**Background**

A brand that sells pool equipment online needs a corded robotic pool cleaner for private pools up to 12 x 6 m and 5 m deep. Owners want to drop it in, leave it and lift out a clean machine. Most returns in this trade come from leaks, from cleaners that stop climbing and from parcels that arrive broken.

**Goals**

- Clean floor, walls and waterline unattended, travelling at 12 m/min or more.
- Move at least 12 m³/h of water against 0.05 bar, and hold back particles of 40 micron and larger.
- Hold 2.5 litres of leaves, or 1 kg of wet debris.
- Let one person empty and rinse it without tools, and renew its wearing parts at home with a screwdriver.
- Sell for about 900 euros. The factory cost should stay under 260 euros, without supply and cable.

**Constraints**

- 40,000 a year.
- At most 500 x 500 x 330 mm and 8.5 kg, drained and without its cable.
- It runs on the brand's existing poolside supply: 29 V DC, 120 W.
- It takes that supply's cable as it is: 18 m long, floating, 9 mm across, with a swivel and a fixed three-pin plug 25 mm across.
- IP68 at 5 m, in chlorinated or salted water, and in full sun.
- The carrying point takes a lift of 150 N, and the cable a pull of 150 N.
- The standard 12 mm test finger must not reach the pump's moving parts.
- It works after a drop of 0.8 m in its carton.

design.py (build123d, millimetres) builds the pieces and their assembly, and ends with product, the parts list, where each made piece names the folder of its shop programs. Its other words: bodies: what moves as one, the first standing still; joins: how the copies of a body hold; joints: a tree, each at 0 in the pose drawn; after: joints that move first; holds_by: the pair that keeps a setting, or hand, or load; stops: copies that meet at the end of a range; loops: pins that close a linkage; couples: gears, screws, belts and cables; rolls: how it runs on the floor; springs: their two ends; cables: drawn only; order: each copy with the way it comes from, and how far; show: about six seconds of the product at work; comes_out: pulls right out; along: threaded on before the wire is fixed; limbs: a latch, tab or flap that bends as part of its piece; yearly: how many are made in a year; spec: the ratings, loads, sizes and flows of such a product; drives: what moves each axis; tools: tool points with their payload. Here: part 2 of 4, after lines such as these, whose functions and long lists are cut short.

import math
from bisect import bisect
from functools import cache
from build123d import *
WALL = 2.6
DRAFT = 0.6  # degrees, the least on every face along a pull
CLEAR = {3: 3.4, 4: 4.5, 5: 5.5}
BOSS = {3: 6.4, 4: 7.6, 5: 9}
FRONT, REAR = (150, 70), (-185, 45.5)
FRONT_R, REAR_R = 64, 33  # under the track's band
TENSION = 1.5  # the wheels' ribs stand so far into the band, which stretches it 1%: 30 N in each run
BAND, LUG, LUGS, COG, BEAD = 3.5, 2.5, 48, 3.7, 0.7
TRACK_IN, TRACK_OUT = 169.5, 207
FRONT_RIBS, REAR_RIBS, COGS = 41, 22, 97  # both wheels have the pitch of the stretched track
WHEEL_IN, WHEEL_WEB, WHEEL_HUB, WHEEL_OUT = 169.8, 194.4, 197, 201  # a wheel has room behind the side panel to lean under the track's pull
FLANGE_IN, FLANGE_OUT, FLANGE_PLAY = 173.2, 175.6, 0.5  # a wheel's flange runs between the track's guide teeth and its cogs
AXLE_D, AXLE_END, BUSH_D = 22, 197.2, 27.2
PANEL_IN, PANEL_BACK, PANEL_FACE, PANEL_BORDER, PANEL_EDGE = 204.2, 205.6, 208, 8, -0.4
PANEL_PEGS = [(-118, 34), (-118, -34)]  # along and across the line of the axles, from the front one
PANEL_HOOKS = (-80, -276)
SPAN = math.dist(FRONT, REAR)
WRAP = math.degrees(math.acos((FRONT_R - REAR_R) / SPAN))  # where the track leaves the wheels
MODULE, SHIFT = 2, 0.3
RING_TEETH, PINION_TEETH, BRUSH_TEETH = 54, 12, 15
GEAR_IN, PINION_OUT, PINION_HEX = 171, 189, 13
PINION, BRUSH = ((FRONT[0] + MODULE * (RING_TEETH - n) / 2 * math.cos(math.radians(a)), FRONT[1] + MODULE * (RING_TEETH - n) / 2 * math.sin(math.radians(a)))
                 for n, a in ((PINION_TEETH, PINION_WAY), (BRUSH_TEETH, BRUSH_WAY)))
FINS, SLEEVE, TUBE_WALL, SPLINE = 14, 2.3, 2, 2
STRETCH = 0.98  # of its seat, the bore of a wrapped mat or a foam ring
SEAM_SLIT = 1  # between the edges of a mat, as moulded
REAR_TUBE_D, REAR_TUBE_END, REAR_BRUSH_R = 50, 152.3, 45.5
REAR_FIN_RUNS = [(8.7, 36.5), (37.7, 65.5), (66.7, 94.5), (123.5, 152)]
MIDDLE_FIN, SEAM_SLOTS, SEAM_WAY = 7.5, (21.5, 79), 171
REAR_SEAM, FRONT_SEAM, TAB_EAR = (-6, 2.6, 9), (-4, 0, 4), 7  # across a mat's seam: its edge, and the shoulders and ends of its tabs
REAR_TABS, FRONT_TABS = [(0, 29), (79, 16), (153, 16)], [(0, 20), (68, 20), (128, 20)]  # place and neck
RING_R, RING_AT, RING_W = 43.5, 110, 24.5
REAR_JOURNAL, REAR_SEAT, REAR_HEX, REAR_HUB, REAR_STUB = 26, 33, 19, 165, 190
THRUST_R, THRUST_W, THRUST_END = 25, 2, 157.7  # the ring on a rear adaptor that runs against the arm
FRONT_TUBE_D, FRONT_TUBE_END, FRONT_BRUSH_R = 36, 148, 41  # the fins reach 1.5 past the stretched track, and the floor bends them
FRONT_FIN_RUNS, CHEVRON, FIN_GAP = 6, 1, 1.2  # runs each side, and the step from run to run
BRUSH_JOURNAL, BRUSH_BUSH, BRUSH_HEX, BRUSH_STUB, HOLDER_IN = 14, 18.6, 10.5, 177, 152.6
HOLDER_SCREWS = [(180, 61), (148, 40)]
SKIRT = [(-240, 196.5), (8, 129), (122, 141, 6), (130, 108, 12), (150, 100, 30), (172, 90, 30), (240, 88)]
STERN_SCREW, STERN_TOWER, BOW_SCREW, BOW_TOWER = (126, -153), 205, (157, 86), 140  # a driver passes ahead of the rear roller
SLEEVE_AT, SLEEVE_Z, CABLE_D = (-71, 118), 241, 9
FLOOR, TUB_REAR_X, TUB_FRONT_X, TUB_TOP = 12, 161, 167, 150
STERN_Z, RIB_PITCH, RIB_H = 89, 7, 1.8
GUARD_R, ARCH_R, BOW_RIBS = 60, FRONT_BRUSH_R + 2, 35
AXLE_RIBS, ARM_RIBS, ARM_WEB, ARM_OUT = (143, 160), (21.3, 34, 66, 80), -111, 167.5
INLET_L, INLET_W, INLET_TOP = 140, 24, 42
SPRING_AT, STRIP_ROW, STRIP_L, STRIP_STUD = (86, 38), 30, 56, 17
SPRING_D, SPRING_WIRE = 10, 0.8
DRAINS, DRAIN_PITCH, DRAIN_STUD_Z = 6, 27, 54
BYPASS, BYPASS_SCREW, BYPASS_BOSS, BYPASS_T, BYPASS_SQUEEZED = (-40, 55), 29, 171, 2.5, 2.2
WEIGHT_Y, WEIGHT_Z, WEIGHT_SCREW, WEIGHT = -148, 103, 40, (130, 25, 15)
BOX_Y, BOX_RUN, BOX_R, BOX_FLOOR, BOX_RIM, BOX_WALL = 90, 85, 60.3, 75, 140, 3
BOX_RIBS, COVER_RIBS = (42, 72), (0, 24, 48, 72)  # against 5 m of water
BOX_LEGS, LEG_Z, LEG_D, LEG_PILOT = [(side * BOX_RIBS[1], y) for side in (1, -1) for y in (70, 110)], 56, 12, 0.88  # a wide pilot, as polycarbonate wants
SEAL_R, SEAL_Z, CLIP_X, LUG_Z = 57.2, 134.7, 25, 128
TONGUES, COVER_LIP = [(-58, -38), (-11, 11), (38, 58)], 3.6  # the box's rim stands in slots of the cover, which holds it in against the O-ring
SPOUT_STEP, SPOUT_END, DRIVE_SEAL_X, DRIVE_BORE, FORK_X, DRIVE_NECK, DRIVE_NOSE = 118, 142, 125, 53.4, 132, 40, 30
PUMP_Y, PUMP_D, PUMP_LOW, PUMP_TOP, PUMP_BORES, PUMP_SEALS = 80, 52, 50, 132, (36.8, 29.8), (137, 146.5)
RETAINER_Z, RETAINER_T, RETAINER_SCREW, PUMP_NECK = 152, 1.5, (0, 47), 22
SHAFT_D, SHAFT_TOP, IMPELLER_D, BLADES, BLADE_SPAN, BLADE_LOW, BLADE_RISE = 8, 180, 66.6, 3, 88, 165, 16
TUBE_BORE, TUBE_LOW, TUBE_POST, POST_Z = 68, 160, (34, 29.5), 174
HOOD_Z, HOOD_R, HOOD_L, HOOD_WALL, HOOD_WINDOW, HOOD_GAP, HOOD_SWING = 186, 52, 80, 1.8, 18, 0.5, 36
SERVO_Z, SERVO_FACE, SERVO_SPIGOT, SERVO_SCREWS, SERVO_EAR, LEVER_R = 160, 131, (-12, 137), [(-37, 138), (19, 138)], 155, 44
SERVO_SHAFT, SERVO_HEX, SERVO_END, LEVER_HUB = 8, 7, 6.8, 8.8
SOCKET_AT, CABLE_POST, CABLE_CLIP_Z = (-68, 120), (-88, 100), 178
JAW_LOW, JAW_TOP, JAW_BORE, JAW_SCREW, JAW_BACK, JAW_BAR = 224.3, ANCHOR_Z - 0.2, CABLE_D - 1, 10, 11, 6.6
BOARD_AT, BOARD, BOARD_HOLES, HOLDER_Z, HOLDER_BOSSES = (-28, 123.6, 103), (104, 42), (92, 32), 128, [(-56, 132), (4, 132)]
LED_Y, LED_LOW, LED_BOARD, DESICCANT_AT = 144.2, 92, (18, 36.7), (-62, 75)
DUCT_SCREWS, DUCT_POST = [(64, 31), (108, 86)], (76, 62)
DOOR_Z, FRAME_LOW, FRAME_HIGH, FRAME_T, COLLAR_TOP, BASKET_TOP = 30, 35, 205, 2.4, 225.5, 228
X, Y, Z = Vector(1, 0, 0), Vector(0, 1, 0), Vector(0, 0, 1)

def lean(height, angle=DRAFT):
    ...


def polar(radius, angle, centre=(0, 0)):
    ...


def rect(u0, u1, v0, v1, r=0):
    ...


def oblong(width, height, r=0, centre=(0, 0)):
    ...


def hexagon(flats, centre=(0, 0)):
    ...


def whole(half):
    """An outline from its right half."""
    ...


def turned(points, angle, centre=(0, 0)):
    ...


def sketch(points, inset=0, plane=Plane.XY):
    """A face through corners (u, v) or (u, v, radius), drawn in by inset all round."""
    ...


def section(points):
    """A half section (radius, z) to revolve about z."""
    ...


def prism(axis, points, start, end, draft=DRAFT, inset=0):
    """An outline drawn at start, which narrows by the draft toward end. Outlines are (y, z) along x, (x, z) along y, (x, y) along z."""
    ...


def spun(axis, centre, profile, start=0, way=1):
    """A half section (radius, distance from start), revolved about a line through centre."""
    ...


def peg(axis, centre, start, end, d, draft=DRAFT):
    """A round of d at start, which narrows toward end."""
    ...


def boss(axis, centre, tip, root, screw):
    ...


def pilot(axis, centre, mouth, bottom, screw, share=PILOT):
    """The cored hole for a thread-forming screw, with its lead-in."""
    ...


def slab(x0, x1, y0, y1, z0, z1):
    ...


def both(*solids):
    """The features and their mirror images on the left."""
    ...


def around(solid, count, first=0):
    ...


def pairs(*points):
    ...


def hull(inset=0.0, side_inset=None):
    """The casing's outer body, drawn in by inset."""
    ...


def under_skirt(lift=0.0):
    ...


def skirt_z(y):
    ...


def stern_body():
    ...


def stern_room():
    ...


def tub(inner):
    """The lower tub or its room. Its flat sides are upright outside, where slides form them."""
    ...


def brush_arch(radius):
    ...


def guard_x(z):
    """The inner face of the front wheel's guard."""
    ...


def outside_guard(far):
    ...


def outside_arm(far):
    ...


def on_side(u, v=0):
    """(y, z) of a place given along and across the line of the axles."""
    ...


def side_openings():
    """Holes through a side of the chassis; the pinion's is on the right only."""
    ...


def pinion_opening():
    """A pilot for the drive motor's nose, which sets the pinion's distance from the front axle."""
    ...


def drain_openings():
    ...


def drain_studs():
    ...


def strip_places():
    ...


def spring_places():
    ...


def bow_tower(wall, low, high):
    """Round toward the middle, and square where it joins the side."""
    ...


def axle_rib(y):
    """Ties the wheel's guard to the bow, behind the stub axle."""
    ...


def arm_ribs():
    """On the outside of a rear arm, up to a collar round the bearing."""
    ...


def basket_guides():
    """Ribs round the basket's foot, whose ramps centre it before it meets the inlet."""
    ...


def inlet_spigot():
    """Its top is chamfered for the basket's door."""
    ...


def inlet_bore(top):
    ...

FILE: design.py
def make_chassis():
    channel = lambda wall, top: prism("z", turned(rect(-6 - wall, 6 + wall, -40, 6 + wall, 5.5 + wall), 26, STERN_SCREW), STERN_Z - 2, top)
    fender = prism("x", [(-6, skirt_z(-6) - 3), (SKIRT[1][0], SKIRT[1][1] - 3), (108, 136.4), (108, 146), (-6, 146)], 160, 186) & hull(0.8)
    arm = prism("x", [(-84, 94.5), (-188, 94.5, 9), (-215, 62, 14), (-213, 20, 16), (-84, 20)], 155, TUB_REAR_X, 0)
    arm_rim = prism("x", [(-84, 95.8), (-189, 95.8, 10), (-215.5, 63.5), (-213.2, 61.7), (-187.6, 93, 7.2), (-84, 93)], 155, ARM_OUT)
    arm_web = prism("z", rect(125, TUB_REAR_X - 1, ARM_WEB - 1.8, ARM_WEB + 1.8), STERN_Z + 1, 20)
    bow_ribs = [tub(False).moved(Pos(0, RIB_H)) & prism("z", oblong(2, 60, 0, ((k - (BOW_RIBS - 1) / 2) * RIB_PITCH, 180)), 105, 70) for k in range(BOW_RIBS)]
    guard = peg("x", FRONT, 160, TUB_FRONT_X, 2 * GUARD_R, 0) & slab(150, 180, 100, 220, FLOOR + 1, 140)
    guard_rim = spun("x", FRONT, [(GUARD_R - WALL, 0), (GUARD_R, 0), (GUARD_R - 0.3, 1.2), (GUARD_R - WALL + 0.2, 1.2)], TUB_FRONT_X) & slab(150, 180, 80, 220, FLOOR + 1, 140)
    coil = SPRING_D / 2 - SPRING_WIRE
    spring_peg = [(0, -1), (coil + 0.2, -1), (coil + 0.2, 1.6), (coil - 0.2, 2.8), (coil - 0.3, 7.4), (0, 7.4)]  # its foot spreads the spring's end coil
    spokes = [prism("x", turned(oblong(AXLE_D - 0.1, 2.4), a, FRONT), TUB_FRONT_X - 1, AXLE_END - 0.5) for a in (0, 60, 120)]
    with BuildPart() as chassis:
        add([tub(False).fuse(*bow_ribs) - brush_arch(ARCH_R), *both(fender, *map(axle_rib, AXLE_RIBS))])
        add(under_skirt(-0.2), mode=Mode.INTERSECT)
        add(stern_body())
        add(both(arm.fuse(arm_rim) & outside_arm(180), arm_ribs(), arm_web, guard & outside_guard(180), guard_rim))
        add([tub(True) - brush_arch(ARCH_R + WALL), stern_room().cut(*both(channel(WALL, 170.6)))], mode=Mode.SUBTRACT)
        # towers for the screws of the casing and the motor unit, driven from below
        towers = [*((at, 169, STERN_TOWER) for at in pairs(STERN_SCREW)), *((at, FLOOR + 1, LEG_Z) for at in BOX_LEGS)]
        add([*(peg("z", at, top, root, 14.6, -DRAFT) for at, root, top in towers), *both(bow_tower(2.2, FLOOR + 1, BOW_TOWER))])
        add([*both(channel(0, 168), bow_tower(0, FLOOR - 1, BOW_TOWER - WALL), peg("z", BOW_SCREW, BOW_TOWER - 4, BOW_TOWER + 1, CLEAR[5], 0)), *(peg("z", at, top - WALL, root - 4, 10.2, -DRAFT) for at, root, top in towers),
             *(peg("z", at, top - WALL - 1, top + 1, CLEAR[5], 0) for at, root, top in towers)], mode=Mode.SUBTRACT)
        # inlet, guides, spring pegs and the weight's bosses
        add([inlet_spigot(), *basket_guides(),
             *(spun("z", at, spring_peg, FLOOR + WALL) for at in spring_places()), *(boss("z", at, WEIGHT_Z, STERN_Z + 1, 5) for at in pairs((WEIGHT_SCREW, WEIGHT_Y)))])
        add([inlet_bore(INLET_TOP + 1), *(peg("z", at, FLOOR + 11, FLOOR + WALL, 4.6) for at in spring_places()),
             *(pilot("z", at, WEIGHT_Z, STERN_Z + WALL, 5) for at in pairs((WEIGHT_SCREW, WEIGHT_Y))),
             *(peg("z", (x + side * STRIP_STUD, y), FLOOR - 1, FLOOR + 4, 4, 0) for x, y in strip_places() for side in (1, -1)), *drain_openings()], mode=Mode.SUBTRACT)
        # stub axles, sockets for the side panels and bosses for the bypass covers
        bypass = [(BYPASS[0] + side * BYPASS_SCREW, BYPASS[1]) for side in (1, -1)]
        add(both(boss("x", FRONT, AXLE_END, TUB_FRONT_X - 1, 5).fuse(*spokes), *(peg("x", on_side(*at), TUB_FRONT_X - 1, PANEL_BACK, 14) for at in PANEL_PEGS),
                 *(boss("x", at, BYPASS_BOSS, TUB_REAR_X - 1, 5) for at in bypass)))
        add([pinion_opening(), *both(*side_openings(), pilot("x", FRONT, AXLE_END, TUB_FRONT_X, 5), *(peg("x", on_side(*at), PANEL_BACK + 1, TUB_FRONT_X, 9.4) for at in PANEL_PEGS),
                                    *(pilot("x", at, BYPASS_BOSS, TUB_REAR_X - 0.8, 5) for at in bypass))], mode=Mode.SUBTRACT)
    return chassis.part


def stud(at, face, through):
    """A soft barbed stud that is pulled through a wall."""
    return spun("z", at, [(0, -0.5), (2, -0.5), (2, through), (2.6, through), (2.6, through + 0.6), (1.2, through + 3.6), (0, through + 3.6)], face)


def make_suction_strip():
    with BuildPart() as strip:
        extrude(sketch([(-4.5, 0), (4.5, 0), (4.5, -2), (1, -2), (0.5, -10), (-0.5, -10), (-1, -2), (-4.5, -2)], plane=Plane.YZ), STRIP_L / 2, both=True)
        add([stud(at, 0, WALL) for at in pairs((STRIP_STUD, 0))])
    return strip.part


def make_drain_flap():
    """Suction holds it on the drain windows; out of the pool, the water behind it pushes it open."""
    with BuildPart() as flap:
        extrude(sketch(rect(-DRAINS * DRAIN_PITCH / 2 - 2, DRAINS * DRAIN_PITCH / 2 + 2, -6, 40, 3)), -1.5)
        add([stud((x, 0), 0, WALL + 0.15) for x in drain_studs()])
    return flap.part


def make_bypass_valve():
    """A tongue that lies on the slots of its cover, and opens as a clogged filter raises the suction."""
    with BuildPart() as valve:
        extrude(sketch(oblong(2 * BYPASS_SCREW + 17, 42, 6)), BYPASS_T)
        with Locations(*pairs((BYPASS_SCREW, 0, BYPASS_T))):
            Hole(BOSS[5] / 2 + 0.15)
        extrude(sketch([(-15, 12), (-15, -14, 3), (15, -14, 3), (15, 12), (13.5, 12), (13.5, -12.5, 1.5), (-13.5, -12.5, 1.5), (-13.5, 12)]), BYPASS_T, mode=Mode.SUBTRACT)
        add([prism("z", oblong(2, 18, 0.8, (x, -1)), 0.5, -3, 3) for x in (-8, 0, 8)])
    return valve.part


def make_bypass_cover():
    high = BYPASS_BOSS - TUB_REAR_X - BYPASS_SQUEEZED
    with BuildPart() as cover:
        extrude(sketch(oblong(2 * BYPASS_SCREW + 17, 44, 6)), 2.4)
        add([peg("z", at, 1, high + 2.4, 14.2) for at in pairs((BYPASS_SCREW, 0))])
        add([hole for at in pairs((BYPASS_SCREW, 0)) for hole in (peg("z", at, -1, high, 9.8), peg("z", at, 1, high + 3, CLEAR[5], 0))], mode=Mode.SUBTRACT)
        with BuildSketch():
            with GridLocations(0, 7, 1, 3):
                SlotOverall(22, 4.5)
        extrude(amount=2.4, mode=Mode.SUBTRACT)
    return cover.part


def make_rear_weight():
    with BuildPart() as weight:
        Box(*WEIGHT, align=(Align.CENTER, Align.CENTER, Align.MIN))
        with Locations(*pairs((WEIGHT_SCREW, 0, WEIGHT[2]))):
            Hole(CLEAR[5] / 2)
    return weight.part


def make_filter_spring():
    with BuildPart() as spring:
        revolve(section(rect(SPRING_D / 2 - SPRING_WIRE, SPRING_D / 2, 0, DOOR_Z - FLOOR - WALL)), Axis.Z)
    return spring.part


# ======== Running gear: each piece lies about z, which counts from the middle of the robot

def teeth(count, z, relief=0.0, tip=None, root=None):
    """Involute outline at z, a tooth along x; relief moves every face in by that much."""
    pitch = MODULE * count / 2
    base = pitch * math.cos(math.radians(20))
    tip, root = (tip or pitch + MODULE * (1 + SHIFT)) - relief, (root or pitch - MODULE * (1.25 - SHIFT)) - relief
    involute = lambda a: math.tan(a) - a
    thick = MODULE * (math.pi / 2 + 2 * SHIFT * math.tan(math.radians(20))) - 2.2 * relief
    half = lambda r: math.degrees(thick / (2 * pitch) + involute(math.radians(20)) - involute(math.acos(base / max(r, base))))
    low = base + 0.05 if root < base else root
    spot = lambda r, side, k: (*polar(r, k * 360 / count + side * half(r)), z)
    edges = []
    for k in range(count):
        rising, falling = ([spot(r, side, k) for r in (low, (low + tip) / 2, tip)] for side in (-1, 1))
        edges += [Edge.make_three_point_arc(*rising), Edge.make_line(rising[2], falling[2]), Edge.make_three_point_arc(*falling[::-1])]
        stops = [falling[0], *([spot(root, 1, k), spot(root, -1, k + 1)] if root < base else []), spot(low, -1, k + 1)]
        edges += [Edge.make_line(a, b) for a, b in zip(stops, stops[1:])]
    return Wire(edges)


def spur(count, start, end, relief=0.03, **sizes):
    return Solid.make_loft([teeth(count, start, relief, **sizes), teeth(count, end, relief + lean(end - start, 0.55), **sizes)], ruled=True)


def teardrop(grow, z=0.0):
    """The inside of the track, grown all round; the front axle is at the origin, the rear one along -x."""
    front, rear = ([(*polar(r + grow, a, (x, 0)), z) for a in angles] for r, x, angles in ((FRONT_R, 0, (WRAP - 180, 0, 180 - WRAP)), (REAR_R, -SPAN, (180 - WRAP, 180, WRAP - 180))))
    return Wire([Edge.make_three_point_arc(*front), Edge.make_line(front[2], rear[0]), Edge.make_three_point_arc(*rear), Edge.make_line(rear[2], front[0])])


def track_places(count, first=0.0):
    """Places evenly spaced on the middle of the band, x pointing outward."""
    front, rear, leave = FRONT_R + BAND / 2, REAR_R + BAND / 2, 180 - WRAP
    arc, straight = front * math.radians(leave), SPAN * math.sin(math.radians(WRAP))
    half, places = arc + straight + rear * math.radians(WRAP), []
    for k in range(count):
        s = ((k + first) * 2 * half / count + half) % (2 * half) - half
        run = abs(s)
        angle = math.degrees(run / front) if run < arc else leave + math.degrees(max(run - arc - straight, 0) / rear)
        x, y = polar(rear, angle, (-SPAN, 0)) if run > arc + straight else polar(max(run - arc, 0), angle + 90, polar(front, angle))
        places.append(Location((x, math.copysign(y, s), 0), math.copysign(angle, s)))
    return places


def guide_tooth(start, end, grow=0.0):
    return prism("z", [(-1, 2.1), (-BAND / 2 - COG, 1.7), (-BAND / 2 - COG, -1.7), (-1, -2.1)], start, end, 0, -grow)


def guide_places():
    """Between the cogs."""
    return track_places(COGS)


def make_track():
    """Lugs and two beads outside. Inside, cogs take the drive, and a row of guide teeth keeps the track from running outward."""
    half, top, middle = (TRACK_OUT - TRACK_IN) / 2, BAND / 2 + LUG, (TRACK_OUT + TRACK_IN) / 2
    lug = Solid.make_loft([sketch(oblong(w, 2 * h), plane=Plane.YZ.offset(x)).outer_wire() for x, w, h in ((1, 6.4, half - 0.5), (top, 3.6, half - 3.2))], ruled=True)
    cog = prism("z", [(-1, 2.5), (-BAND / 2 - COG, 1.6), (-BAND / 2 - COG, -1.6), (-1, -2.5)], FLANGE_OUT + FLANGE_PLAY - middle, half - 3.4, 0)
    tooth = guide_tooth(-half, FLANGE_IN - FLANGE_PLAY - middle)
    tread = [(BAND, -half), (BAND + BEAD, 1 - half), (BAND + BEAD, 2.6 - half), (BAND, 4 - half)]
    with BuildPart() as track:
        add(Solid.make_loft([teardrop(*row) for row in tread + [(grow, -z) for grow, z in tread[::-1]]], ruled=True))
        extrude(Face(teardrop(0)), half + 1, both=True, mode=Mode.SUBTRACT)
        add([*(lug.moved(at) for at in track_places(LUGS, -0.3)), *(cog.moved(at) for at in track_places(COGS, 0.5)), *(tooth.moved(at) for at in guide_places())])
    return track.part


def track_ribs(count, root, tip):
    return around(prism("z", rect(root - 1, tip + TENSION, -1.5, 1.5), FLANGE_IN, WHEEL_OUT), count, 180 / count + 180)


def make_front_wheel():
    """Ribs outside for the track, teeth inside for the pinion and the brush gear."""
    pitch = MODULE * RING_TEETH / 2
    rim, bore, run, flange = pitch + 6, BUSH_D / 2 + 0.1, WHEEL_HUB - WHEEL_IN, FRONT_R + TENSION - 0.3
    with BuildPart() as wheel:
        revolve(section([(0, WHEEL_IN), (rim - 0.1, WHEEL_IN), (rim, FLANGE_IN), (flange, FLANGE_IN), (flange, FLANGE_OUT), (rim, FLANGE_OUT),
                         (rim - lean(run), WHEEL_OUT), (rim - 2.6, WHEEL_OUT), (rim - 2.8, WHEEL_HUB), (0, WHEEL_HUB)]), Axis.Z)
        add(spur(RING_TEETH, WHEEL_IN - 1, WHEEL_WEB, -0.03 - lean(PINION_OUT - WHEEL_IN, 0.55), tip=pitch + MODULE * (1.25 + SHIFT), root=pitch - 1.1), mode=Mode.SUBTRACT)
        add([peg("z", (0, 0), WHEEL_IN, WHEEL_WEB + 1, 2 * bore + 4.8, -DRAFT), *track_ribs(FRONT_RIBS, rim, FRONT_R),
             *around(prism("z", rect(bore + 1.5, pitch - 3, -0.9, 0.9), WHEEL_WEB + 1, PINION_OUT + 1.5, 2), 6)])
        add([peg("z", (0, 0), WHEEL_IN - 1, WHEEL_HUB + 1, 2 * bore + 0.02), *around(peg("z", (36, 0), WHEEL_WEB - 1, WHEEL_HUB + 1, 18, 0), 6, 30)], mode=Mode.SUBTRACT)
    return wheel.part


def make_wheel_bushing():
    run, flange = AXLE_END - TUB_FRONT_X, WHEEL_IN - 0.2
    with BuildPart() as bush:
        revolve(section([(AXLE_D / 2 + 0.05, TUB_FRONT_X), (BUSH_D / 2 + 3, TUB_FRONT_X), (BUSH_D / 2 + 3, flange), (BUSH_D / 2, flange), (BUSH_D / 2 - lean(run - 3), AXLE_END - 0.5),
                         (BUSH_D / 2 - lean(run) - 0.5, AXLE_END), (AXLE_D / 2 + 0.05 - lean(run), AXLE_END)]), Axis.Z)
    return bush.part


def make_wheel_disc():
    with BuildPart() as disc:
        revolve(section([(CLEAR[5] / 2, AXLE_END), (17, AXLE_END), (17, AXLE_END + 1.6), (15.5, AXLE_END + 2.4), (CLEAR[5] / 2, AXLE_END + 2.4)]), Axis.Z)
    return disc.part


def hook_notches():
    """Where the chassis's wall lies in the side panel's legs. The rear one is pressed free from behind the arm, the front one from the basket's bay."""
    return [prism("y", rect(at + way * 0.6, at + way * 6, wall - wide, wall + 0.1), -12, 12, 0)
            for at, way, wall, wide in zip(PANEL_HOOKS, (1, -1), (TUB_FRONT_X, TUB_REAR_X), (3.15, 2.75))]


def make_side_panel():
    edge = PANEL_EDGE
    with BuildPart() as panel:
        add(Solid.make_loft([teardrop(edge, PANEL_IN), teardrop(edge, PANEL_IN + 2.2), teardrop(edge - PANEL_BORDER + 2.5, PANEL_IN + 2.6), teardrop(edge - PANEL_BORDER, PANEL_FACE)], ruled=True))
        add(Solid.make_loft([teardrop(edge - PANEL_BORDER + 2.5, PANEL_IN - 0.5), teardrop(edge - PANEL_BORDER - 1, PANEL_BACK)], ruled=True), mode=Mode.SUBTRACT)
        # legs that clip into the chassis, and pegs that locate the panel
        for at, way, wall in zip(PANEL_HOOKS, (1, -1), (TUB_FRONT_X, TUB_REAR_X)):
            tip = wall - 9.5
            add(prism("z", oblong(3.4, 18.6, 0, (at + way * 0.25, 0)), PANEL_BACK + 1, tip).cut(prism("y", [(at + way * 1.9, tip + 4.2), (at + way * 0.1, tip - 0.1), (at + way * 3, tip - 0.1)], -12, 12, 0)))
            brace = prism("y", [(at, PANEL_BACK + 1), (at - way * 11, PANEL_BACK + 1), (at, wall + 7)], -12, 12, 0)
            add([brace & prism("z", oblong(30, 2, 0, (at, v)), PANEL_BACK + 1, wall) for v in (7, -7)])
        add([peg("z", at, PANEL_BACK + 1, PANEL_BACK - 12, 9.25) for at in PANEL_PEGS])
        add([*hook_notches(), *(peg("z", at, PANEL_BACK - 13, PANEL_BACK, 5.6) for at in PANEL_PEGS)], mode=Mode.SUBTRACT)
    return panel.part


def roller_tube(d, end):
    """Extruded with four splines inside, which take the adaptors' torque."""
    with BuildPart() as tube:
        with BuildSketch():
            Circle(d / 2)
            Circle(d / 2 - TUBE_WALL, mode=Mode.SUBTRACT)
            with PolarLocations(d / 2 - TUBE_WALL - 0.5, 4):
                Rectangle(3, SPLINE)
        extrude(amount=end, both=True)
    return tube.part


def make_rear_tube():
    return roller_tube(REAR_TUBE_D, REAR_TUBE_END)


def make_brush_tube():
    return roller_tube(FRONT_TUBE_D, FRONT_TUBE_END)


def plug(d, end):
    """The slotted end of an adaptor that goes into a tube of d; ribs centre it in the bore."""
    r, run = d / 2 - TUBE_WALL - 0.3, 22
    rib = prism("y", [(r - 1, end + 1), (r + 0.32, end + 1), (r + 0.32, end), (r + 0.15, end - run + 6), (r - 1, end - run + 2)], -0.5, 0.5, 0)
    wall = spun("z", (0, 0), [(r, -1), (r, 0), (r - lean(run), run - 1), (r - 0.8, run), (r - 2.3, run), (r - 2.3 - lean(run), -1)], end, -1)
    return wall.cut(*around(prism("z", rect(r - 5, r + 2, -SPLINE / 2 - 0.35, SPLINE / 2 + 0.35), end - run - 1, end), 4)).fuse(*around(rib, 8, 22.5))


def flood_holes(radius, end):
    """They let the air out of a roller."""
    return around(peg("z", (radius, 0), end - 1, end + WALL + 1, 3.4, 0), 4)


def make_rear_adaptor():
    """Its thrust ring runs against the inside of the arm, which so keeps it in the tube and the roller in its place."""
    flange, r, half = REAR_TUBE_END + WALL, REAR_JOURNAL / 2, THRUST_W / 2
    ring = [(THRUST_R + half, flange), (THRUST_R + half - 0.1, THRUST_END), (THRUST_R - half + 0.1, THRUST_END), (THRUST_R - half, flange)]
    with BuildPart() as adaptor:
        revolve(section([(0, REAR_TUBE_END), (29, REAR_TUBE_END), (29, flange), *ring, (r, flange), (r - lean(11), REAR_HUB), (0, REAR_HUB)]), Axis.Z)
        add([plug(REAR_TUBE_D, REAR_TUBE_END), prism("z", hexagon(REAR_HEX), REAR_HUB, REAR_STUB)])
        add([peg("z", (0, 0), REAR_TUBE_END - 1, REAR_HUB - WALL, 2 * (r - WALL)), prism("z", hexagon(REAR_HEX - 4.4), REAR_HUB - 3, REAR_STUB - WALL), *flood_holes(18.2, REAR_TUBE_END)], mode=Mode.SUBTRACT)
        add(boss("z", (0, 0), REAR_STUB - 17, REAR_STUB - 1, 5))
        add(pilot("z", (0, 0), REAR_STUB, REAR_STUB - 15, 5), mode=Mode.SUBTRACT)
    return adaptor.part


def make_rear_bearing():
    """Pushed into the arm's keyhole from outside; two keys lie along the sides of the keyhole's mouth."""
    r, seat, inner, outer = REAR_JOURNAL / 2 + 0.15, REAR_SEAT / 2, REAR_TUBE_END + WALL + 0.4, REAR_HUB - 0.5
    with BuildPart() as bearing:
        revolve(section([(r + lean(10), inner), (seat - 0.5, inner), (seat - 0.06, inner + 1), (seat, TUB_REAR_X), (29.5, TUB_REAR_X), (29.3, outer), (26.8, outer), (26.6, outer - 1), (r + 3.5, outer - 1), (r + 3.3, outer), (r, outer)]), Axis.Z)
        add([prism("z", rect(seat - 8, 25, side * 11, side * 13.3), TUB_REAR_X + 1, TUB_REAR_X - 2.6, 0) - peg("z", (0, 0), inner, outer, 2 * seat - 2, 0) for side in (1, -1)])
    return bearing.part


def make_rear_wheel():
    rim, flange = REAR_R - COG - 0.3, REAR_R + TENSION - 0.3
    with BuildPart() as wheel:
        revolve(section([(rim - 2.3, WHEEL_IN), (rim - 0.1, WHEEL_IN), (rim, FLANGE_IN), (flange, FLANGE_IN), (flange, FLANGE_OUT), (rim, FLANGE_OUT),
                         (rim - lean(31), WHEEL_OUT), (rim - 2.5, WHEEL_OUT), (rim - 2.7, REAR_STUB + WALL), (CLEAR[5] / 2, REAR_STUB + WALL), (CLEAR[5] / 2, REAR_STUB), (rim - 2.55, REAR_STUB)]), Axis.Z)
        add([prism("z", hexagon(REAR_HEX + 5.6), REAR_STUB, REAR_HUB), *track_ribs(REAR_RIBS, rim, REAR_R)])
        add(prism("z", hexagon(REAR_HEX + 0.15), REAR_HUB - 0.5, REAR_STUB), mode=Mode.SUBTRACT)
    return wheel.part


def fin(root, tip, start, end):
    return prism("z", [(root - 0.5, -0.9), (tip, -0.45), (tip, 0.45), (root - 0.5, 0.9)], start, end, 0)


def mat_seam(across, tabs, end, reach):
    """The slit between a mat's two edges, seen along x: T-shaped tabs of the one lie in slots of the other."""
    edge, shoulder, tip = across
    line = [(edge, -end - 20)]
    for at, neck in sorted({(side * at, neck) for at, neck in tabs for side in (1, -1)}):
        half = [(edge, neck / 2), (shoulder, neck / 2), (shoulder, neck / 2 + TAB_EAR), (tip, neck / 2 + TAB_EAR)]
        line += [(y, at - z) for y, z in half] + [(y, at + z) for y, z in half[::-1]]
    line += [(edge, end + 20), (-40, end + 20), (-40, -end - 20)]
    return (prism("x", line, 10, reach, 0, -SEAM_SLIT / 2) - prism("x", line, 10, reach, 0, SEAM_SLIT / 2)) & slab(0, reach, edge - 2, tip + 2, -end - 1, end + 1)


def make_rear_brush():
    inner, outer = STRETCH * REAR_TUBE_D / 2, REAR_TUBE_D / 2 + SLEEVE
    runs = [(-MIDDLE_FIN, MIDDLE_FIN), *REAR_FIN_RUNS, *((-b, -a) for a, b in REAR_FIN_RUNS)]
    end, (_, shoulder, tip) = REAR_FIN_RUNS[-1][1], REAR_SEAM
    with BuildPart() as brush:
        revolve(section(rect(inner, outer, -end, end)), Axis.Z)
        add([f for run in runs for f in around(fin(outer, REAR_BRUSH_R, *run), FINS)])
        add(mat_seam(REAR_SEAM, REAR_TABS, end, REAR_BRUSH_R + 1), mode=Mode.SUBTRACT)
        add([prism("x", rect(shoulder - SEAM_SLIT / 2, tip - 1.5, z - 1, z + 1), 15, outer + 1, 0) for at in SEAM_SLOTS for z in (at, -at)], mode=Mode.SUBTRACT)
    return brush.part


def make_climbing_ring():
    bore = STRETCH * (REAR_TUBE_D / 2 + SLEEVE)
    with BuildPart() as ring:
        revolve(section([(bore, -RING_W / 2), (RING_R, -RING_W / 2, 1), (RING_R, RING_W / 2, 1), (bore, RING_W / 2)]), Axis.Z)
    return ring.part


def front_fin_runs():
    """Start, end and sideways step of each run of fins in a row."""
    run = FRONT_TUBE_END / FRONT_FIN_RUNS
    return [(side * (k * run + FIN_GAP / 2), side * ((k + 1) * run - FIN_GAP / 2), (k - (FRONT_FIN_RUNS - 1) / 2) * CHEVRON) for k in range(FRONT_FIN_RUNS) for side in (1, -1)]


def make_active_brush():
    """Wrapped and locked like the rear mat, with a bare strip at its seam. TPE, moulded curled."""
    outer, end = FRONT_TUBE_D / 2 + SLEEVE, FRONT_TUBE_END - 0.3
    with BuildPart() as brush:
        revolve(section(rect(STRETCH * FRONT_TUBE_D / 2, outer, -end, end)), Axis.Z)
        add([f for start, stop, step in front_fin_runs() for f in around(fin(outer, FRONT_BRUSH_R, start, stop).moved(Pos(0, step)), FINS)[1:]])
        add(mat_seam(FRONT_SEAM, FRONT_TABS, end, outer + 0.2), mode=Mode.SUBTRACT)
    return brush.part


def brush_adaptor(geared):
    flange, r, end = FRONT_TUBE_END + WALL, BRUSH_JOURNAL / 2, TUB_FRONT_X + 0.5 if geared else TUB_FRONT_X - 4.5
    with BuildPart() as adaptor:
        revolve(section([(0, FRONT_TUBE_END), (21, FRONT_TUBE_END), (21, flange), (r, flange), (r - lean(end - flange), end), (0, end)]), Axis.Z)
        add(plug(FRONT_TUBE_D, FRONT_TUBE_END))
        add([peg("z", (0, 0), FRONT_TUBE_END - 1, end - WALL - 4 * geared, 2 * (r - 2.4)), *flood_holes(11.3, FRONT_TUBE_END)], mode=Mode.SUBTRACT)
        if geared:
            add(prism("z", hexagon(BRUSH_HEX), end, BRUSH_STUB))
            add(pilot("z", (0, 0), BRUSH_STUB, BRUSH_STUB - 14, 5), mode=Mode.SUBTRACT)
    return adaptor.part


def make_gear_adaptor():
    return brush_adaptor(True)


def make_idle_adaptor():
    return brush_adaptor(False)


def make_brush_bushing():
    """It floats in its holder, shut in by the adaptor's flange."""
    r, start, end = BRUSH_JOURNAL / 2 + 0.15, FRONT_TUBE_END + WALL + 0.45, TUB_FRONT_X - 4
    with BuildPart() as bush:
        revolve(section([(r, start), (12, start), (12, HOLDER_IN), (BRUSH_BUSH / 2 - 0.08, HOLDER_IN), (BRUSH_BUSH / 2 - 0.08 - lean(end - HOLDER_IN), end - 0.5), (BRUSH_BUSH / 2 - 0.6, end), (r - lean(end - start), end)]), Axis.Z)
    return bush.part


def make_brush_gear():
    root = MODULE * (BRUSH_TEETH / 2 - 1.25 + SHIFT)
    with BuildPart() as gear:
        add(spur(BRUSH_TEETH, GEAR_IN, GEAR_IN + 14))
        add([peg("z", (0, 0), GEAR_IN - 1, BRUSH_STUB, 2 * (root - 2)), peg("z", (0, 0), GEAR_IN + 15, BRUSH_STUB + WALL, 2 * (root - 2))], mode=Mode.SUBTRACT)
        add(peg("z", (0, 0), BRUSH_STUB + 1, TUB_FRONT_X + 0.7, BRUSH_HEX + 6))
        add([prism("z", hexagon(BRUSH_HEX + 0.12), TUB_FRONT_X, BRUSH_STUB), peg("z", (0, 0), BRUSH_STUB - 1, BRUSH_STUB + 4, CLEAR[5], 0)], mode=Mode.SUBTRACT)
    return gear.part

@cache
def make_right_holder():
    """Carries the active brush; screwed to the inside of the wheel's guard."""
    shape = turned([(22, -8, 8), (12.5, 12, 10), (14, 31, 8), (-2, 31, 8), (-32, 8, 8), (-29, -6, 6), (-8, -19, 12), (14, -19, 10)], 0, BRUSH)
    face = guard_x(BRUSH[1] - 20)
    with BuildPart() as holder:
        add(prism("x", shape, face, HOLDER_IN + 2))
        add(prism("x", shape, HOLDER_IN, face - 3, inset=2.2), mode=Mode.SUBTRACT)
        add([peg("x", BRUSH, HOLDER_IN, face - 1, BRUSH_BUSH + 4.6, -DRAFT), *(boss("x", at, HOLDER_IN + 0.2, face - 1, 5) for at in HOLDER_SCREWS)])
        add([outside_guard(180), peg("x", BRUSH, HOLDER_IN - 0.1, face + 1, BRUSH_BUSH), *(pilot("x", at, face, HOLDER_IN + 1.5, 5) for at in HOLDER_SCREWS)], mode=Mode.SUBTRACT)
    return holder.part


def make_left_holder():
    with BuildPart() as holder:
        add(make_right_holder().mirror(Plane.YZ))
    return holder.part


# ======== Motor unit

def oval(r):
    return oblong(BOX_RUN + 2 * r, 2 * r, r, (0, BOX_Y))


def ovalled(profile):
    """A half section (distance from the box's middle line, z), carried round the box."""
    face = section(profile)
    end = Solid.revolve(face.rotate(Axis.Z, -90), 180, Axis.Z).moved(Pos(BOX_RUN / 2, BOX_Y))
    sides = [Solid.extrude(face.rotate(Axis.Z, a).moved(Pos(-BOX_RUN / 2, BOX_Y)), X * BOX_RUN) for a in (90, -90)]
    return end.fuse(*sides, end.mirror(Plane.YZ))


def drive_bore():
    """Wider than the O-ring where the fork's slots cross it."""
    r = DRIVE_BORE / 2
    return spun("x", PINION, [(0, 70), (20.2, 70), (20.8, SPOUT_STEP + 1), (r - 0.06, SPOUT_STEP + 1), (r + 0.04, FORK_X - 4), (r + 0.85, FORK_X - 1.2), (r + 0.97, SPOUT_END - 0.8),
                              (r + 1.6, SPOUT_END), (r + 1.6, SPOUT_END + 40), (0, SPOUT_END + 40)])


def clip_places():
    return [(x, side) for side in (1, -1) for x in (CLIP_X, -CLIP_X)]


def rim_tongues(profile, grow=0.0):
    """A half section."""
    ring = ovalled(profile)
    return [part for x0, x1 in TONGUES for part in (ring & prism("z", rect(x0, x1, -50, 250), BOX_RIM - 2, BOX_RIM + 6, 0, -grow)).solids()]


def box_leg(at):
    """With a cone at its root and four gussets."""
    high = BOX_FLOOR - LEG_Z
    post = spun("z", at, [(0, 0), (LEG_D / 2, 0), (LEG_D / 2 + lean(high), high - 1), (LEG_D / 2 + 1, high), (LEG_D / 2 + 1, high + 1), (0, high + 1)], LEG_Z)
    gusset = prism("y", whole([(LEG_D / 2 - 0.5, LEG_Z + 2), (LEG_D / 2 + 7, BOX_FLOOR + 1)]), -3, 3, 0) & prism("z", oblong(40, 2), BOX_FLOOR + 1, LEG_Z)
    return post.fuse(*(gusset.rotate(Axis.Z, a).moved(Pos(*at)) for a in (0, 90)))


def make_motor_box():
    """Smoked, so that the LED shines through to the lens."""
    widest, outer = PINION[1], BOX_R + BOX_WALL
    at_parting = outer + lean(BOX_RIM - widest)
    spout = spun("x", PINION, [(0, 60), (23.4, 60), (23.4, SPOUT_STEP - 4), (30, SPOUT_STEP - 2, 1), (30, SPOUT_END), (0, SPOUT_END)])
    body = ovalled([(0, BOX_FLOOR), (at_parting - lean(widest - BOX_FLOOR), BOX_FLOOR, 14), (at_parting, widest), (outer, BOX_RIM), (0, BOX_RIM)])
    with BuildPart() as box:
        add(body)
        add([spout, peg("z", (0, PUMP_Y), BOX_FLOOR + 2, PUMP_LOW - 6, PUMP_D + 11), *map(box_leg, BOX_LEGS),
             *both(*(prism("z", oblong(2.2, 78, 0, (x, BOX_Y)), BOX_FLOOR + 1, BOX_FLOOR - 10) for x in BOX_RIBS)),
             *(prism("y", oblong(16, 4, 0, (x, LUG_Z + 2)), BOX_Y + side * (outer - 1), BOX_Y + side * (outer + COVER_LIP)) for x, side in clip_places())])
        add([ovalled([(0, BOX_FLOOR + BOX_WALL), (BOX_R - lean(BOX_RIM - BOX_FLOOR - BOX_WALL), BOX_FLOOR + BOX_WALL, 11), (BOX_R, BOX_RIM - 1), (BOX_R + 0.9, BOX_RIM + 0.1), (0, BOX_RIM + 0.1)]),
             peg("z", (0, PUMP_Y), BOX_FLOOR + 4, PUMP_LOW - 3, PUMP_D + 5), *(pilot("z", at, LEG_Z, BOX_FLOOR, 5, LEG_PILOT) for at in BOX_LEGS)], mode=Mode.SUBTRACT)
        add(rim_tongues([(BOX_R + 1, BOX_RIM), (outer, BOX_RIM), (outer - 0.02, BOX_RIM + 1.6), (outer - 0.9, BOX_RIM + 3.4), (BOX_R + 1.1, BOX_RIM + 3.4)]))
        add(drive_bore(), mode=Mode.SUBTRACT)
        add([prism("x", [(PINION[0] + side * y, PINION[1] + z) for y, z in ((DRIVE_NECK / 2 + 0.3, 0), (DRIVE_NECK / 2 + 0.7, 34), (34, 34), (34, -34), (DRIVE_NECK / 2 + 0.7, -34))], FORK_X - 1, FORK_X + 5, 0)
             & prism("y", [(FORK_X + 0.2, PINION[1]), (FORK_X - 0.2, PINION[1] + 36), (FORK_X + 3.8, PINION[1] + 36), (FORK_X + 3.4, PINION[1]), (FORK_X + 3.8, PINION[1] - 36), (FORK_X - 0.2, PINION[1] - 36)], 80, 160, 0)
             for side in (1, -1)], mode=Mode.SUBTRACT)
        # two slotted ribs for the LED board
        add([prism("z", rect(side * 7, side * 11, LED_Y - 2.2, BOX_Y + BOX_R + 1), BOX_FLOOR, LED_LOW + 18) & body.moved(Pos(0, -1, 1)) for side in (1, -1)])
        add(prism("z", rect(-LED_BOARD[0] / 2 - 0.2, LED_BOARD[0] / 2 + 0.2, LED_Y - 0.25, LED_Y + 1.85), LED_LOW + 19, LED_LOW), mode=Mode.SUBTRACT)
    return box.part


def make_box_cover():
    """Each bore for an O-ring has a lead-in that is wider than the ring."""
    top, plug_r, low, wall, outer = BOX_RIM + BOX_WALL, BOX_R - 0.3, SEAL_Z - 5.2, BOX_R + BOX_WALL, BOX_R + BOX_WALL + COVER_LIP - 0.4
    posts = [*(((x, PUMP_Y + side * TUBE_POST[1]), POST_Z, 5) for x in (TUBE_POST[0], -TUBE_POST[0]) for side in (1, -1)), *((at, POST_Z, 5) for at in pairs(DUCT_POST)),
             *((at, SERVO_EAR, 4) for at in SERVO_SCREWS), (RETAINER_SCREW, RETAINER_Z, 4), (CABLE_POST, CABLE_CLIP_Z, 4)]
    big, small = (d / 2 for d in PUMP_BORES)
    with BuildPart() as cover:
        add(ovalled([(0, BOX_RIM), (SEAL_R - 2.5, BOX_RIM), (SEAL_R - 2.3, low), (plug_r - 0.8, low), (plug_r, low + 1), (plug_r, SEAL_Z - 2.9), (SEAL_R, SEAL_Z - 2.6), (SEAL_R, SEAL_Z + 2.6),
                     (plug_r, SEAL_Z + 2.9), (plug_r, BOX_RIM), (outer + 0.4, BOX_RIM), (outer + 0.2, top + 0.8), (outer - 1.95, top + 0.8), (outer - 2, top), (0, top)]))
        add(rim_tongues([(BOX_R + 0.7, BOX_RIM - 1), (wall + 0.06, BOX_RIM - 1), (wall + 0.12, top + 1), (BOX_R + 0.6, top + 1)], 0.5), mode=Mode.SUBTRACT)
        ribs = both(*(prism("z", oblong(2, 130, 0, (x, BOX_Y)), BOX_RIM + 1, PUMP_TOP + 0.5) for x in COVER_RIBS))[1:]
        add([(rib & prism("z", oval(SEAL_R - 1.5), 120, 150, 0)) - peg("z", SOCKET_AT, 120, 150, 34) for rib in ribs])
        add([spun("z", (0, PUMP_Y), [(0, PUMP_TOP), (big + 2.6, PUMP_TOP), (big + 2.75, top - 1), (big + 2.75, top + 2), (small + 3, top + 2), (small + 2.9, RETAINER_Z), (0, RETAINER_Z)]),
             *(boss("z", at, tip, top - 1, screw) for at, tip, screw in posts), *(boss("z", at, HOLDER_Z, BOX_RIM + 1, 5) for at in HOLDER_BOSSES), peg("z", SERVO_SPIGOT, top - 1, top + 5, 17.4),
             *(prism("z", oblong(1.8, 6, 0, (x + way * 7.1, BOX_Y + side * (outer - 3.5))), top - 1, top + 2.6) for x, side in clip_places() for way in (1, -1))])
        add([spun("z", (0, PUMP_Y), [(0, PUMP_TOP - 1), (big + 1.6, PUMP_TOP - 1), (big + 0.05, PUMP_TOP + 0.8), (big - 0.05, top - 0.8), (small + 0.9, top - 0.8),
                                     (small + 0.04, top + 1.5), (small - 0.07, RETAINER_Z + 1), (0, RETAINER_Z + 1)]),
             *(pilot("z", at, tip, top, screw) for at, tip, screw in posts), *(pilot("z", at, HOLDER_Z, BOX_RIM, 5) for at in HOLDER_BOSSES),
             spun("z", SERVO_SPIGOT, [(0, BOX_RIM - 1), (6.05, BOX_RIM - 1), (6.12, top + 3), (6.85, top + 5), (6.85, top + 6), (0, top + 6)]), peg("z", SOCKET_AT, BOX_RIM - 1, top + 1, 16.3, 0)], mode=Mode.SUBTRACT)
    return cover.part


def make_rim_clip():
    """Its section is (distance from the box's middle line, z); it hooks under the box's lug and snaps over the cover's bead."""
    wall, top = BOX_R + BOX_WALL, BOX_RIM + BOX_WALL + 0.8
    r = wall + COVER_LIP - 0.4
    shape = [(wall + 0.6, LUG_Z - 2.8), (r + 3.4, LUG_Z - 2.8, 2), (r + 3.4, top + 2.6, 2), (r - 7.4, top + 2.6), (r - 7.4, top + 0.6), (r - 5, top - 0.78), (r - 2.02, top - 0.78), (r - 2.02, top),
             (r + 0.7, top), (r + 0.7, LUG_Z), (wall + 0.6, LUG_Z)]
    with BuildPart() as clip:
        add([prism("x", shape, 0, end) for end in (6, -6)])
    return clip.part


def o_ring(bore, cord):
    with BuildPart() as ring:
        Torus((bore + cord) / 2, cord / 2)
    return ring.part


def make_cover_seal():
    """O-ring 164 x 4 as it lies in its groove."""
    with BuildPart() as ring:
        add(ovalled(oblong(4, 4, 2, (SEAL_R + 1.55, 0))))
    return ring.part


def make_drive_motor():
    """Brushless gearmotor with its sealing flange; the fork takes the flats of its neck."""
    r = DRIVE_BORE / 2 - 0.2
    with BuildPart() as motor:
        revolve(section([(0, 42), (18, 42, 2), (18, 88), (18.5, 88), (18.5, SPOUT_STEP + 1), (r - 0.8, SPOUT_STEP + 1), (r, SPOUT_STEP + 2), (r, DRIVE_SEAL_X - 2.7), (23.5, DRIVE_SEAL_X - 2.7), (23.5, DRIVE_SEAL_X + 2.7),
                         (r, DRIVE_SEAL_X + 2.7), (r, FORK_X - 1), (r + 0.9, FORK_X), (r + 0.9, SPOUT_END - 1), (r - 1, SPOUT_END), (DRIVE_NOSE / 2, SPOUT_END + 4),
                         (DRIVE_NOSE / 2, TUB_FRONT_X - 0.6), (DRIVE_NOSE / 2 - 0.6, TUB_FRONT_X), (5.1, TUB_FRONT_X), (5.1, TUB_FRONT_X - 25), (0, TUB_FRONT_X - 25)]), Axis.Z)
        add([slab(side * 30 - 30 + DRIVE_NECK / 2 * side, side * 30 + 30 + DRIVE_NECK / 2 * side, -30, 30, FORK_X + 0.2, FORK_X + 3.5) for side in (1, -1)], mode=Mode.SUBTRACT)
    return motor.part


def make_drive_shaft():
    with BuildPart() as shaft:
        revolve(section([(0, TUB_FRONT_X - 24.9), (5, TUB_FRONT_X - 24.9), (5, TUB_FRONT_X + 0.2), (8.5, TUB_FRONT_X + 0.2), (8.5, GEAR_IN - 0.2), (0, GEAR_IN - 0.2)]), Axis.Z)
        add(prism("z", hexagon(PINION_HEX), GEAR_IN - 0.2, PINION_OUT - 3))
        add(peg("z", (0, 0), PINION_OUT, PINION_OUT - 12, 3, 0), mode=Mode.SUBTRACT)
    return shaft.part


def make_pinion():
    with BuildPart() as pinion:
        add(spur(PINION_TEETH, GEAR_IN, PINION_OUT))
        add(prism("z", hexagon(PINION_HEX + 0.12), GEAR_IN - 0.2, PINION_OUT - 3), mode=Mode.SUBTRACT)
        with Locations((0, 0, PINION_OUT)):
            CounterSinkHole(CLEAR[3] / 2, 3.15, 4, 90)
    return pinion.part


def make_drive_fork():
    """Drops through the spout on both sides of the motor's neck; its barbs catch under the spout."""
    w = DRIVE_NECK / 2 + 0.85
    leg = [(w + 6, 36, 5), (w + 3.6, -23), (w + 1.7, -25.8), (w + 0.6, -25.8), (w - 0.8, -23.1), (w - 0.8, -22.5), (w, -22.2), (w, 22.2), (10, 30.5, 12)]
    with BuildPart() as fork:
        extrude(sketch(whole([(9, 46, 3), (9, 36, 2), *leg])), 3)
        with Locations((0, 40.5, 3)):
            Hole(2.5)
    return fork.part


def make_pump_motor():
    big, small = (d / 2 - 0.15 for d in PUMP_BORES)
    gland = lambda r, root, z: [(r, z - 2), (root, z - 2), (root, z + 2), (r, z + 2)]
    step, top = BOX_RIM + 2, RETAINER_Z + 6
    with BuildPart() as motor:
        revolve(section([(0, PUMP_LOW), (PUMP_D / 2, PUMP_LOW, 2), (PUMP_D / 2, PUMP_TOP, 1), (big, PUMP_TOP), *gland(big, 16, PUMP_SEALS[0]), (big, step), (small, step), *gland(small, 12.5, PUMP_SEALS[1]),
                         (small, top - 2), (small - 2, top), (SHAFT_D / 2 + 0.05, top), (SHAFT_D / 2 + 0.05, top - 30), (0, top - 30)]), Axis.Z)
        add([slab(side * 10 - 10 + PUMP_NECK / 2 * side, side * 10 + 10 + PUMP_NECK / 2 * side, -20, 20, RETAINER_Z - 0.1, RETAINER_Z + RETAINER_T) for side in (1, -1)], mode=Mode.SUBTRACT)
    return motor.part


def make_pump_shaft():
    with BuildPart() as shaft:
        revolve(section([(0, RETAINER_Z - 23.9), (SHAFT_D / 2, RETAINER_Z - 23.9), (SHAFT_D / 2, SHAFT_TOP - 0.4), (SHAFT_D / 2 - 0.4, SHAFT_TOP), (2, SHAFT_TOP), (2, SHAFT_TOP - 13), (0, SHAFT_TOP - 13)]), Axis.Z)
        add(slab(SHAFT_D / 2 - 1, 6, -5, 5, SHAFT_TOP - 13, SHAFT_TOP + 1), mode=Mode.SUBTRACT)
    return shaft.part


def pump_retainer_outline():
    w, back = PUMP_NECK / 2 + 0.1, RETAINER_SCREW[1] - PUMP_Y
    return whole([(7, back - 6, 3), (7, back + 7, 3), (w + 7, back + 13, 3), (w + 7, 17, 2), (w + 2, 17, 1), (w, 13, 2), (w, -15.5, 4)])


def make_pump_retainer():
    with BuildPart() as fork:
        extrude(sketch(pump_retainer_outline()), RETAINER_T)
        with Locations((0, RETAINER_SCREW[1] - PUMP_Y, RETAINER_T)):
            Hole(CLEAR[4] / 2)
    return fork.part


def across_blade(share, outline):
    """A half section, turned to its place along the blade; the first and the last lean together, for draft."""
    z = BLADE_LOW + share * (BLADE_RISE - 1.5)
    return section(outline).rotate(Axis((0, 0, z), X), 1 - 2 * share).rotate(Axis.Z, -share * BLADE_SPAN)


def make_impeller():
    """Three left-handed blades of 59 mm lead; the hub is drafted both ways from each blade."""
    hub, low, top = 7, BLADE_LOW - 4, SHAFT_TOP + 3

    def blade_section(share):
        z = BLADE_LOW + share * (BLADE_RISE - 1.5)
        root = [(hub + 0.7, z + 1.6), (hub + 0.3, top - 0.4), (hub - 1, top - 0.4), (hub - 1, low + 0.4), (hub + 0.3, low + 0.4), (hub + 0.7, z - 1.6)]
        return across_blade(share, [*root, (IMPELLER_D / 2 + 1, z - 0.8), (IMPELLER_D / 2 + 1, z + 0.8)]).outer_wire()

    blade = Solid.make_loft([blade_section(k / 8) for k in range(9)]) & peg("z", (0, 0), low, top, IMPELLER_D, 0)
    with BuildPart() as impeller:
        add([peg("z", (0, 0), low, top, 2 * hub + 0.3), *around(blade, BLADES)])
        add([peg("z", (0, 0), SHAFT_TOP, low - 1, SHAFT_D + 0.04, -DRAFT) - prism("z", rect(SHAFT_D / 2 - 0.97, 8, -6, 6), SHAFT_TOP, SHAFT_TOP - 12), peg("z", (0, 0), SHAFT_TOP - 1, top + 1, CLEAR[4], 0)], mode=Mode.SUBTRACT)
    return impeller.part


def tube_posts():
    return pairs((TUBE_POST[0], PUMP_Y + TUBE_POST[1]), (TUBE_POST[0], PUMP_Y - TUBE_POST[1]))


def trunnion_pilots():
    return [pilot("y", (0, HOOD_Z), PUMP_Y + side * (HOOD_L / 2 + 1.8), PUMP_Y + side * (TUBE_BORE / 2 + 0.8), 3) for side in (1, -1)]


def make_impeller_tube():
    """Two round end walls close the room under the hood, however it is tilted. Teeth under its mouth keep fingers out; one is left off for the pump's retainer."""
    r, low, high, room = TUBE_BORE / 2, HOOD_Z - 1.3, HOOD_Z + 1.3, HOOD_R - HOOD_WALL - HOOD_GAP
    ends = prism("z", oblong(130, HOOD_L - 6, 0, (0, PUMP_Y)), HOOD_Z, HOOD_Z + HOOD_R) - prism("z", oblong(140, HOOD_L - 10.4, 0, (0, PUMP_Y)), HOOD_Z, HOOD_Z + HOOD_R + 1, -DRAFT)
    guard = around(prism("z", rect(r + 0.3, r + 2.25, -1.9, 1.9), TUBE_LOW + 4, TUBE_LOW - 8.5), 16, -90)[1:]
    with BuildPart() as tube:
        extrude(sketch(oblong(2 * room, HOOD_L - 6, 0, (0, PUMP_Y)), plane=Plane.XY.offset(low)), high - low)
        add(ends & peg("y", (0, HOOD_Z), 0, 2 * PUMP_Y, 2 * room - 0.1, 0))
        add([spun("z", (0, PUMP_Y), [(0, TUBE_LOW), (r + 2.3, TUBE_LOW), (r + 2.6, HOOD_Z), (r + 2.5, HOOD_Z + 6), (0, HOOD_Z + 6)]), *(peg("z", at, HOOD_Z, POST_Z, 14.6) for at in tube_posts()),
             peg("y", (0, HOOD_Z), PUMP_Y - HOOD_L / 2 - 1.8, PUMP_Y + HOOD_L / 2 + 1.8, 7, 0)])
        add([spun("z", (0, PUMP_Y), [(0, TUBE_LOW - 1), (r + 2.2, TUBE_LOW - 1), (r + 0.2, TUBE_LOW + 3), (r - 0.15, HOOD_Z + 7), (0, HOOD_Z + 7)]), *trunnion_pilots(),
             *(peg("z", at, high + 1, POST_Z + WALL, 10.2) for at in tube_posts()), *(peg("z", at, POST_Z - 1, POST_Z + 4, CLEAR[5], 0) for at in tube_posts())], mode=Mode.SUBTRACT)
        add([tooth.moved(Pos(0, PUMP_Y)) for tooth in guard])
    return tube.part


def hood_openings(side):
    """The keyhole in a cheek, and in the front one the slot for the servo's lever."""
    start, end, peg_z = side * (HOOD_L / 2 + 2), side * (HOOD_L / 2 - 4), SERVO_Z + LEVER_R - HOOD_Z
    holes = [peg("y", (0, 0), start, end, 10.3), prism("y", rect(-3.7, 3.7, -16, 0), start, end)]
    return holes + [prism("y", rect(-2.7, 2.7, peg_z - 4, peg_z + 13, 2.5), start, end)] * (side > 0)


def hood_blank():
    """All that lies over the hood's lower edges."""
    return prism("y", whole([(12, -10), (44, 0), (2 * HOOD_R, 0), (2 * HOOD_R, 70)]), -HOOD_L, HOOD_L, 0)


def hood_window():
    return oblong(2 * HOOD_R * math.sin(math.radians(HOOD_WINDOW)), HOOD_L - 7)


def make_jet_hood():
    """Centred, its window feeds the rear outlet and its skirts shut the side ducts. Tilted, the duct's arch shuts the window, and one skirt uncovers its side."""
    half = HOOD_L / 2
    with BuildPart() as hood:
        add(peg("y", (0, 0), -half - 1, half + 1, 2 * HOOD_R, 0) & prism("z", oblong(130, HOOD_L + 0.2), -12, 60))
        add(peg("y", (0, 0), -half, half, 2 * (HOOD_R - HOOD_WALL), 0) & prism("z", oblong(130, HOOD_L - 4.6), -12, 60), mode=Mode.SUBTRACT)
        add(hood_blank(), mode=Mode.INTERSECT)
        add([prism("z", hood_window(), 60, 40, 0), *hood_openings(1), *hood_openings(-1)], mode=Mode.SUBTRACT)
        # bars keep fingers from the impeller
        add([prism("z", oblong(44, 1.7, 0, (0, k * 12.4)), HOOD_R, HOOD_R - 7) & peg("y", (0, 0), -half, half, 2 * HOOD_R - 1, 0) for k in range(-2, 3)])
    return hood.part


def make_hood_spacer():
    with BuildPart() as spacer:
        revolve(section([(3.55, 0), (5, 0), (5, 3), (7, 3), (7, 5.8), (CLEAR[3] / 2, 5.8), (CLEAR[3] / 2, 4.6), (3.55, 4.6)]), Axis.Z)
    return spacer.part


def make_servo():
    """A sealed geared servo; its leads leave through the spigot, into the box."""
    left, right, low = SERVO_SCREWS[0][0], SERVO_SCREWS[1][0], BOX_RIM + BOX_WALL + 5
    with BuildPart() as servo:
        add(prism("y", rect(left + 6, right - 6, low, 2 * SERVO_Z - low, 2), SERVO_FACE, SERVO_FACE + 22, 0))
        add([prism("z", rect(left - 5, right + 5, SERVO_FACE + 1, SERVO_FACE + 13, 3), SERVO_EAR, SERVO_EAR + 2.5, 0),
             spun("z", SERVO_SPIGOT, [(0, BOX_RIM + 0.5), (5.9, BOX_RIM + 0.5), (5.9, BOX_RIM + 2.6), (4.5, BOX_RIM + 2.6), (4.5, BOX_RIM + 5.4), (5.9, BOX_RIM + 5.4), (5.9, low + 1), (0, low + 1)])])
        add([peg("y", (0, SERVO_Z), SERVO_FACE - 1, SERVO_FACE + 10, SERVO_SHAFT + 0.1, 0), *(peg("z", at, SERVO_EAR - 1, SERVO_EAR + 4, CLEAR[4], 0) for at in SERVO_SCREWS)], mode=Mode.SUBTRACT)
    return servo.part


def make_servo_shaft():
    with BuildPart() as shaft:
        revolve(section([(0, -9.9), (SERVO_SHAFT / 2, -9.9), (SERVO_SHAFT / 2, 0.3), (0, 0.3)]), Axis.Z)
        extrude(sketch(hexagon(SERVO_HEX), plane=Plane.XY.offset(0.3)), SERVO_END - 0.3)
        add(peg("z", (0, 0), SERVO_END + 1, SERVO_END - 8, 2.5, 0), mode=Mode.SUBTRACT)
    return shaft.part


def make_servo_lever():
    """Along x from the servo's shaft; z is the distance from the servo's face."""
    hub = SERVO_HEX + 6
    with BuildPart() as lever:
        add(prism("z", [(-7, -7, 6.9), (8, -7, 8), (LEVER_R + 4, -3.5, 3), (LEVER_R + 4, 3.5, 3), (8, 7, 8), (-7, 7, 6.9)], 2, 4.8, 0))
        add([peg("z", (0, 0), 3, 0.4, hub), peg("z", (0, 0), 3, LEVER_HUB, hub), peg("z", (LEVER_R, 0), 4, SERVO_FACE - PUMP_Y - HOOD_L / 2 + 2.8, 5.1)])
        add([prism("z", hexagon(SERVO_HEX + 0.15), 0, SERVO_END), peg("z", (0, 0), SERVO_END - 1, LEVER_HUB + 1, 2.8, 0), peg("z", (LEVER_R, 0), 1, 11, 2.2)], mode=Mode.SUBTRACT)
    return lever.part


def make_cable_socket():
    """Sealed three-pin panel socket: M16 through the cover, M20 for the plug's nut."""
    with BuildPart() as socket:
        revolve(section([(0, -12), (8, -12), (8, 0), (9, 0), (9, 1.6), (11.8, 1.6), (11.8, 0), (13, 0), (13, 4), (10, 4), (10, 14), (6.5, 14), (6.5, 6), (0, 6)]), Axis.Z)
    return socket.part


def make_cable_plug():
    with BuildPart() as plug_body:
        revolve(section([(0, 6), (6.4, 6), (6.4, 14), (10, 14), (10, 5), (12.5, 5), (12.5, 18), (9, 20), (8, 27), (6, 31), (0, 31)]), Axis.Z)
        add(around(peg("z", (13.2, 0), 6, 17, 3, 0), 10), mode=Mode.SUBTRACT)
    return plug_body.part


def make_socket_nut():
    with BuildPart() as nut:
        extrude(sketch(hexagon(21)), -4)
        Hole(8)
    return nut.part


def jaw_screws():
    return [(SLEEVE_AT[0] + side * JAW_SCREW, (JAW_LOW + JAW_TOP) / 2) for side in (1, -1)]


def jaw_groove():
    """Under the cable's size, with a ridge that bites into its jacket."""
    r, middle = JAW_BORE / 2, (JAW_LOW + JAW_TOP) / 2
    return spun("z", SLEEVE_AT, [(0, JAW_LOW - 1), (r + 0.9, JAW_LOW - 1), (r, JAW_LOW + 1), (r, middle - 1), (r - 0.3, middle), (r, middle + 1), (r, JAW_TOP - 1), (r + 0.9, JAW_TOP + 1), (0, JAW_TOP + 1)])


def clip_hole():
    return peg("z", CABLE_POST, CABLE_CLIP_Z - 1, CABLE_CLIP_Z + 4, CLEAR[4] + 0.1)


def make_cable_clip():
    """The cable's anchorage: two screws draw the bar on to this jaw, which a pull brings up under the casing's deck. Its leg only places it and takes twist."""
    (x, y), post = SLEEVE_AT, CABLE_POST[0]
    back = y - JAW_BACK
    with BuildPart() as clip:
        add([prism("y", rect(x - 22, x + 22, JAW_LOW, JAW_TOP), back, y), prism("y", rect(post - 5, post + 6, CABLE_CLIP_Z, JAW_LOW + 1), back, back + 2.8, 0, -lean(back - CABLE_POST[1])),
             prism("y", rect(post - 5, post + 6, CABLE_CLIP_Z, CABLE_CLIP_Z + 2.8), back, CABLE_POST[1] - 5.5, inset=-lean(back - CABLE_POST[1]))])
        add([jaw_groove(), clip_hole(), *(pilot("y", at, y, back - 1, 4) for at in jaw_screws()),
             prism("y", rect(x - 6.3, x + 6.3, JAW_LOW + 2.2, JAW_TOP - 2.2, 0.5), back - 1, y - 4.5) - peg("z", SLEEVE_AT, JAW_LOW, JAW_TOP, JAW_BORE + 4.6, 0),
             *(prism("y", oblong(5.5, 4.6, 1, (x + side * 17, (JAW_LOW + JAW_TOP) / 2)), y + 1, back + 2.4) for side in (1, -1))], mode=Mode.SUBTRACT)
    return clip.part
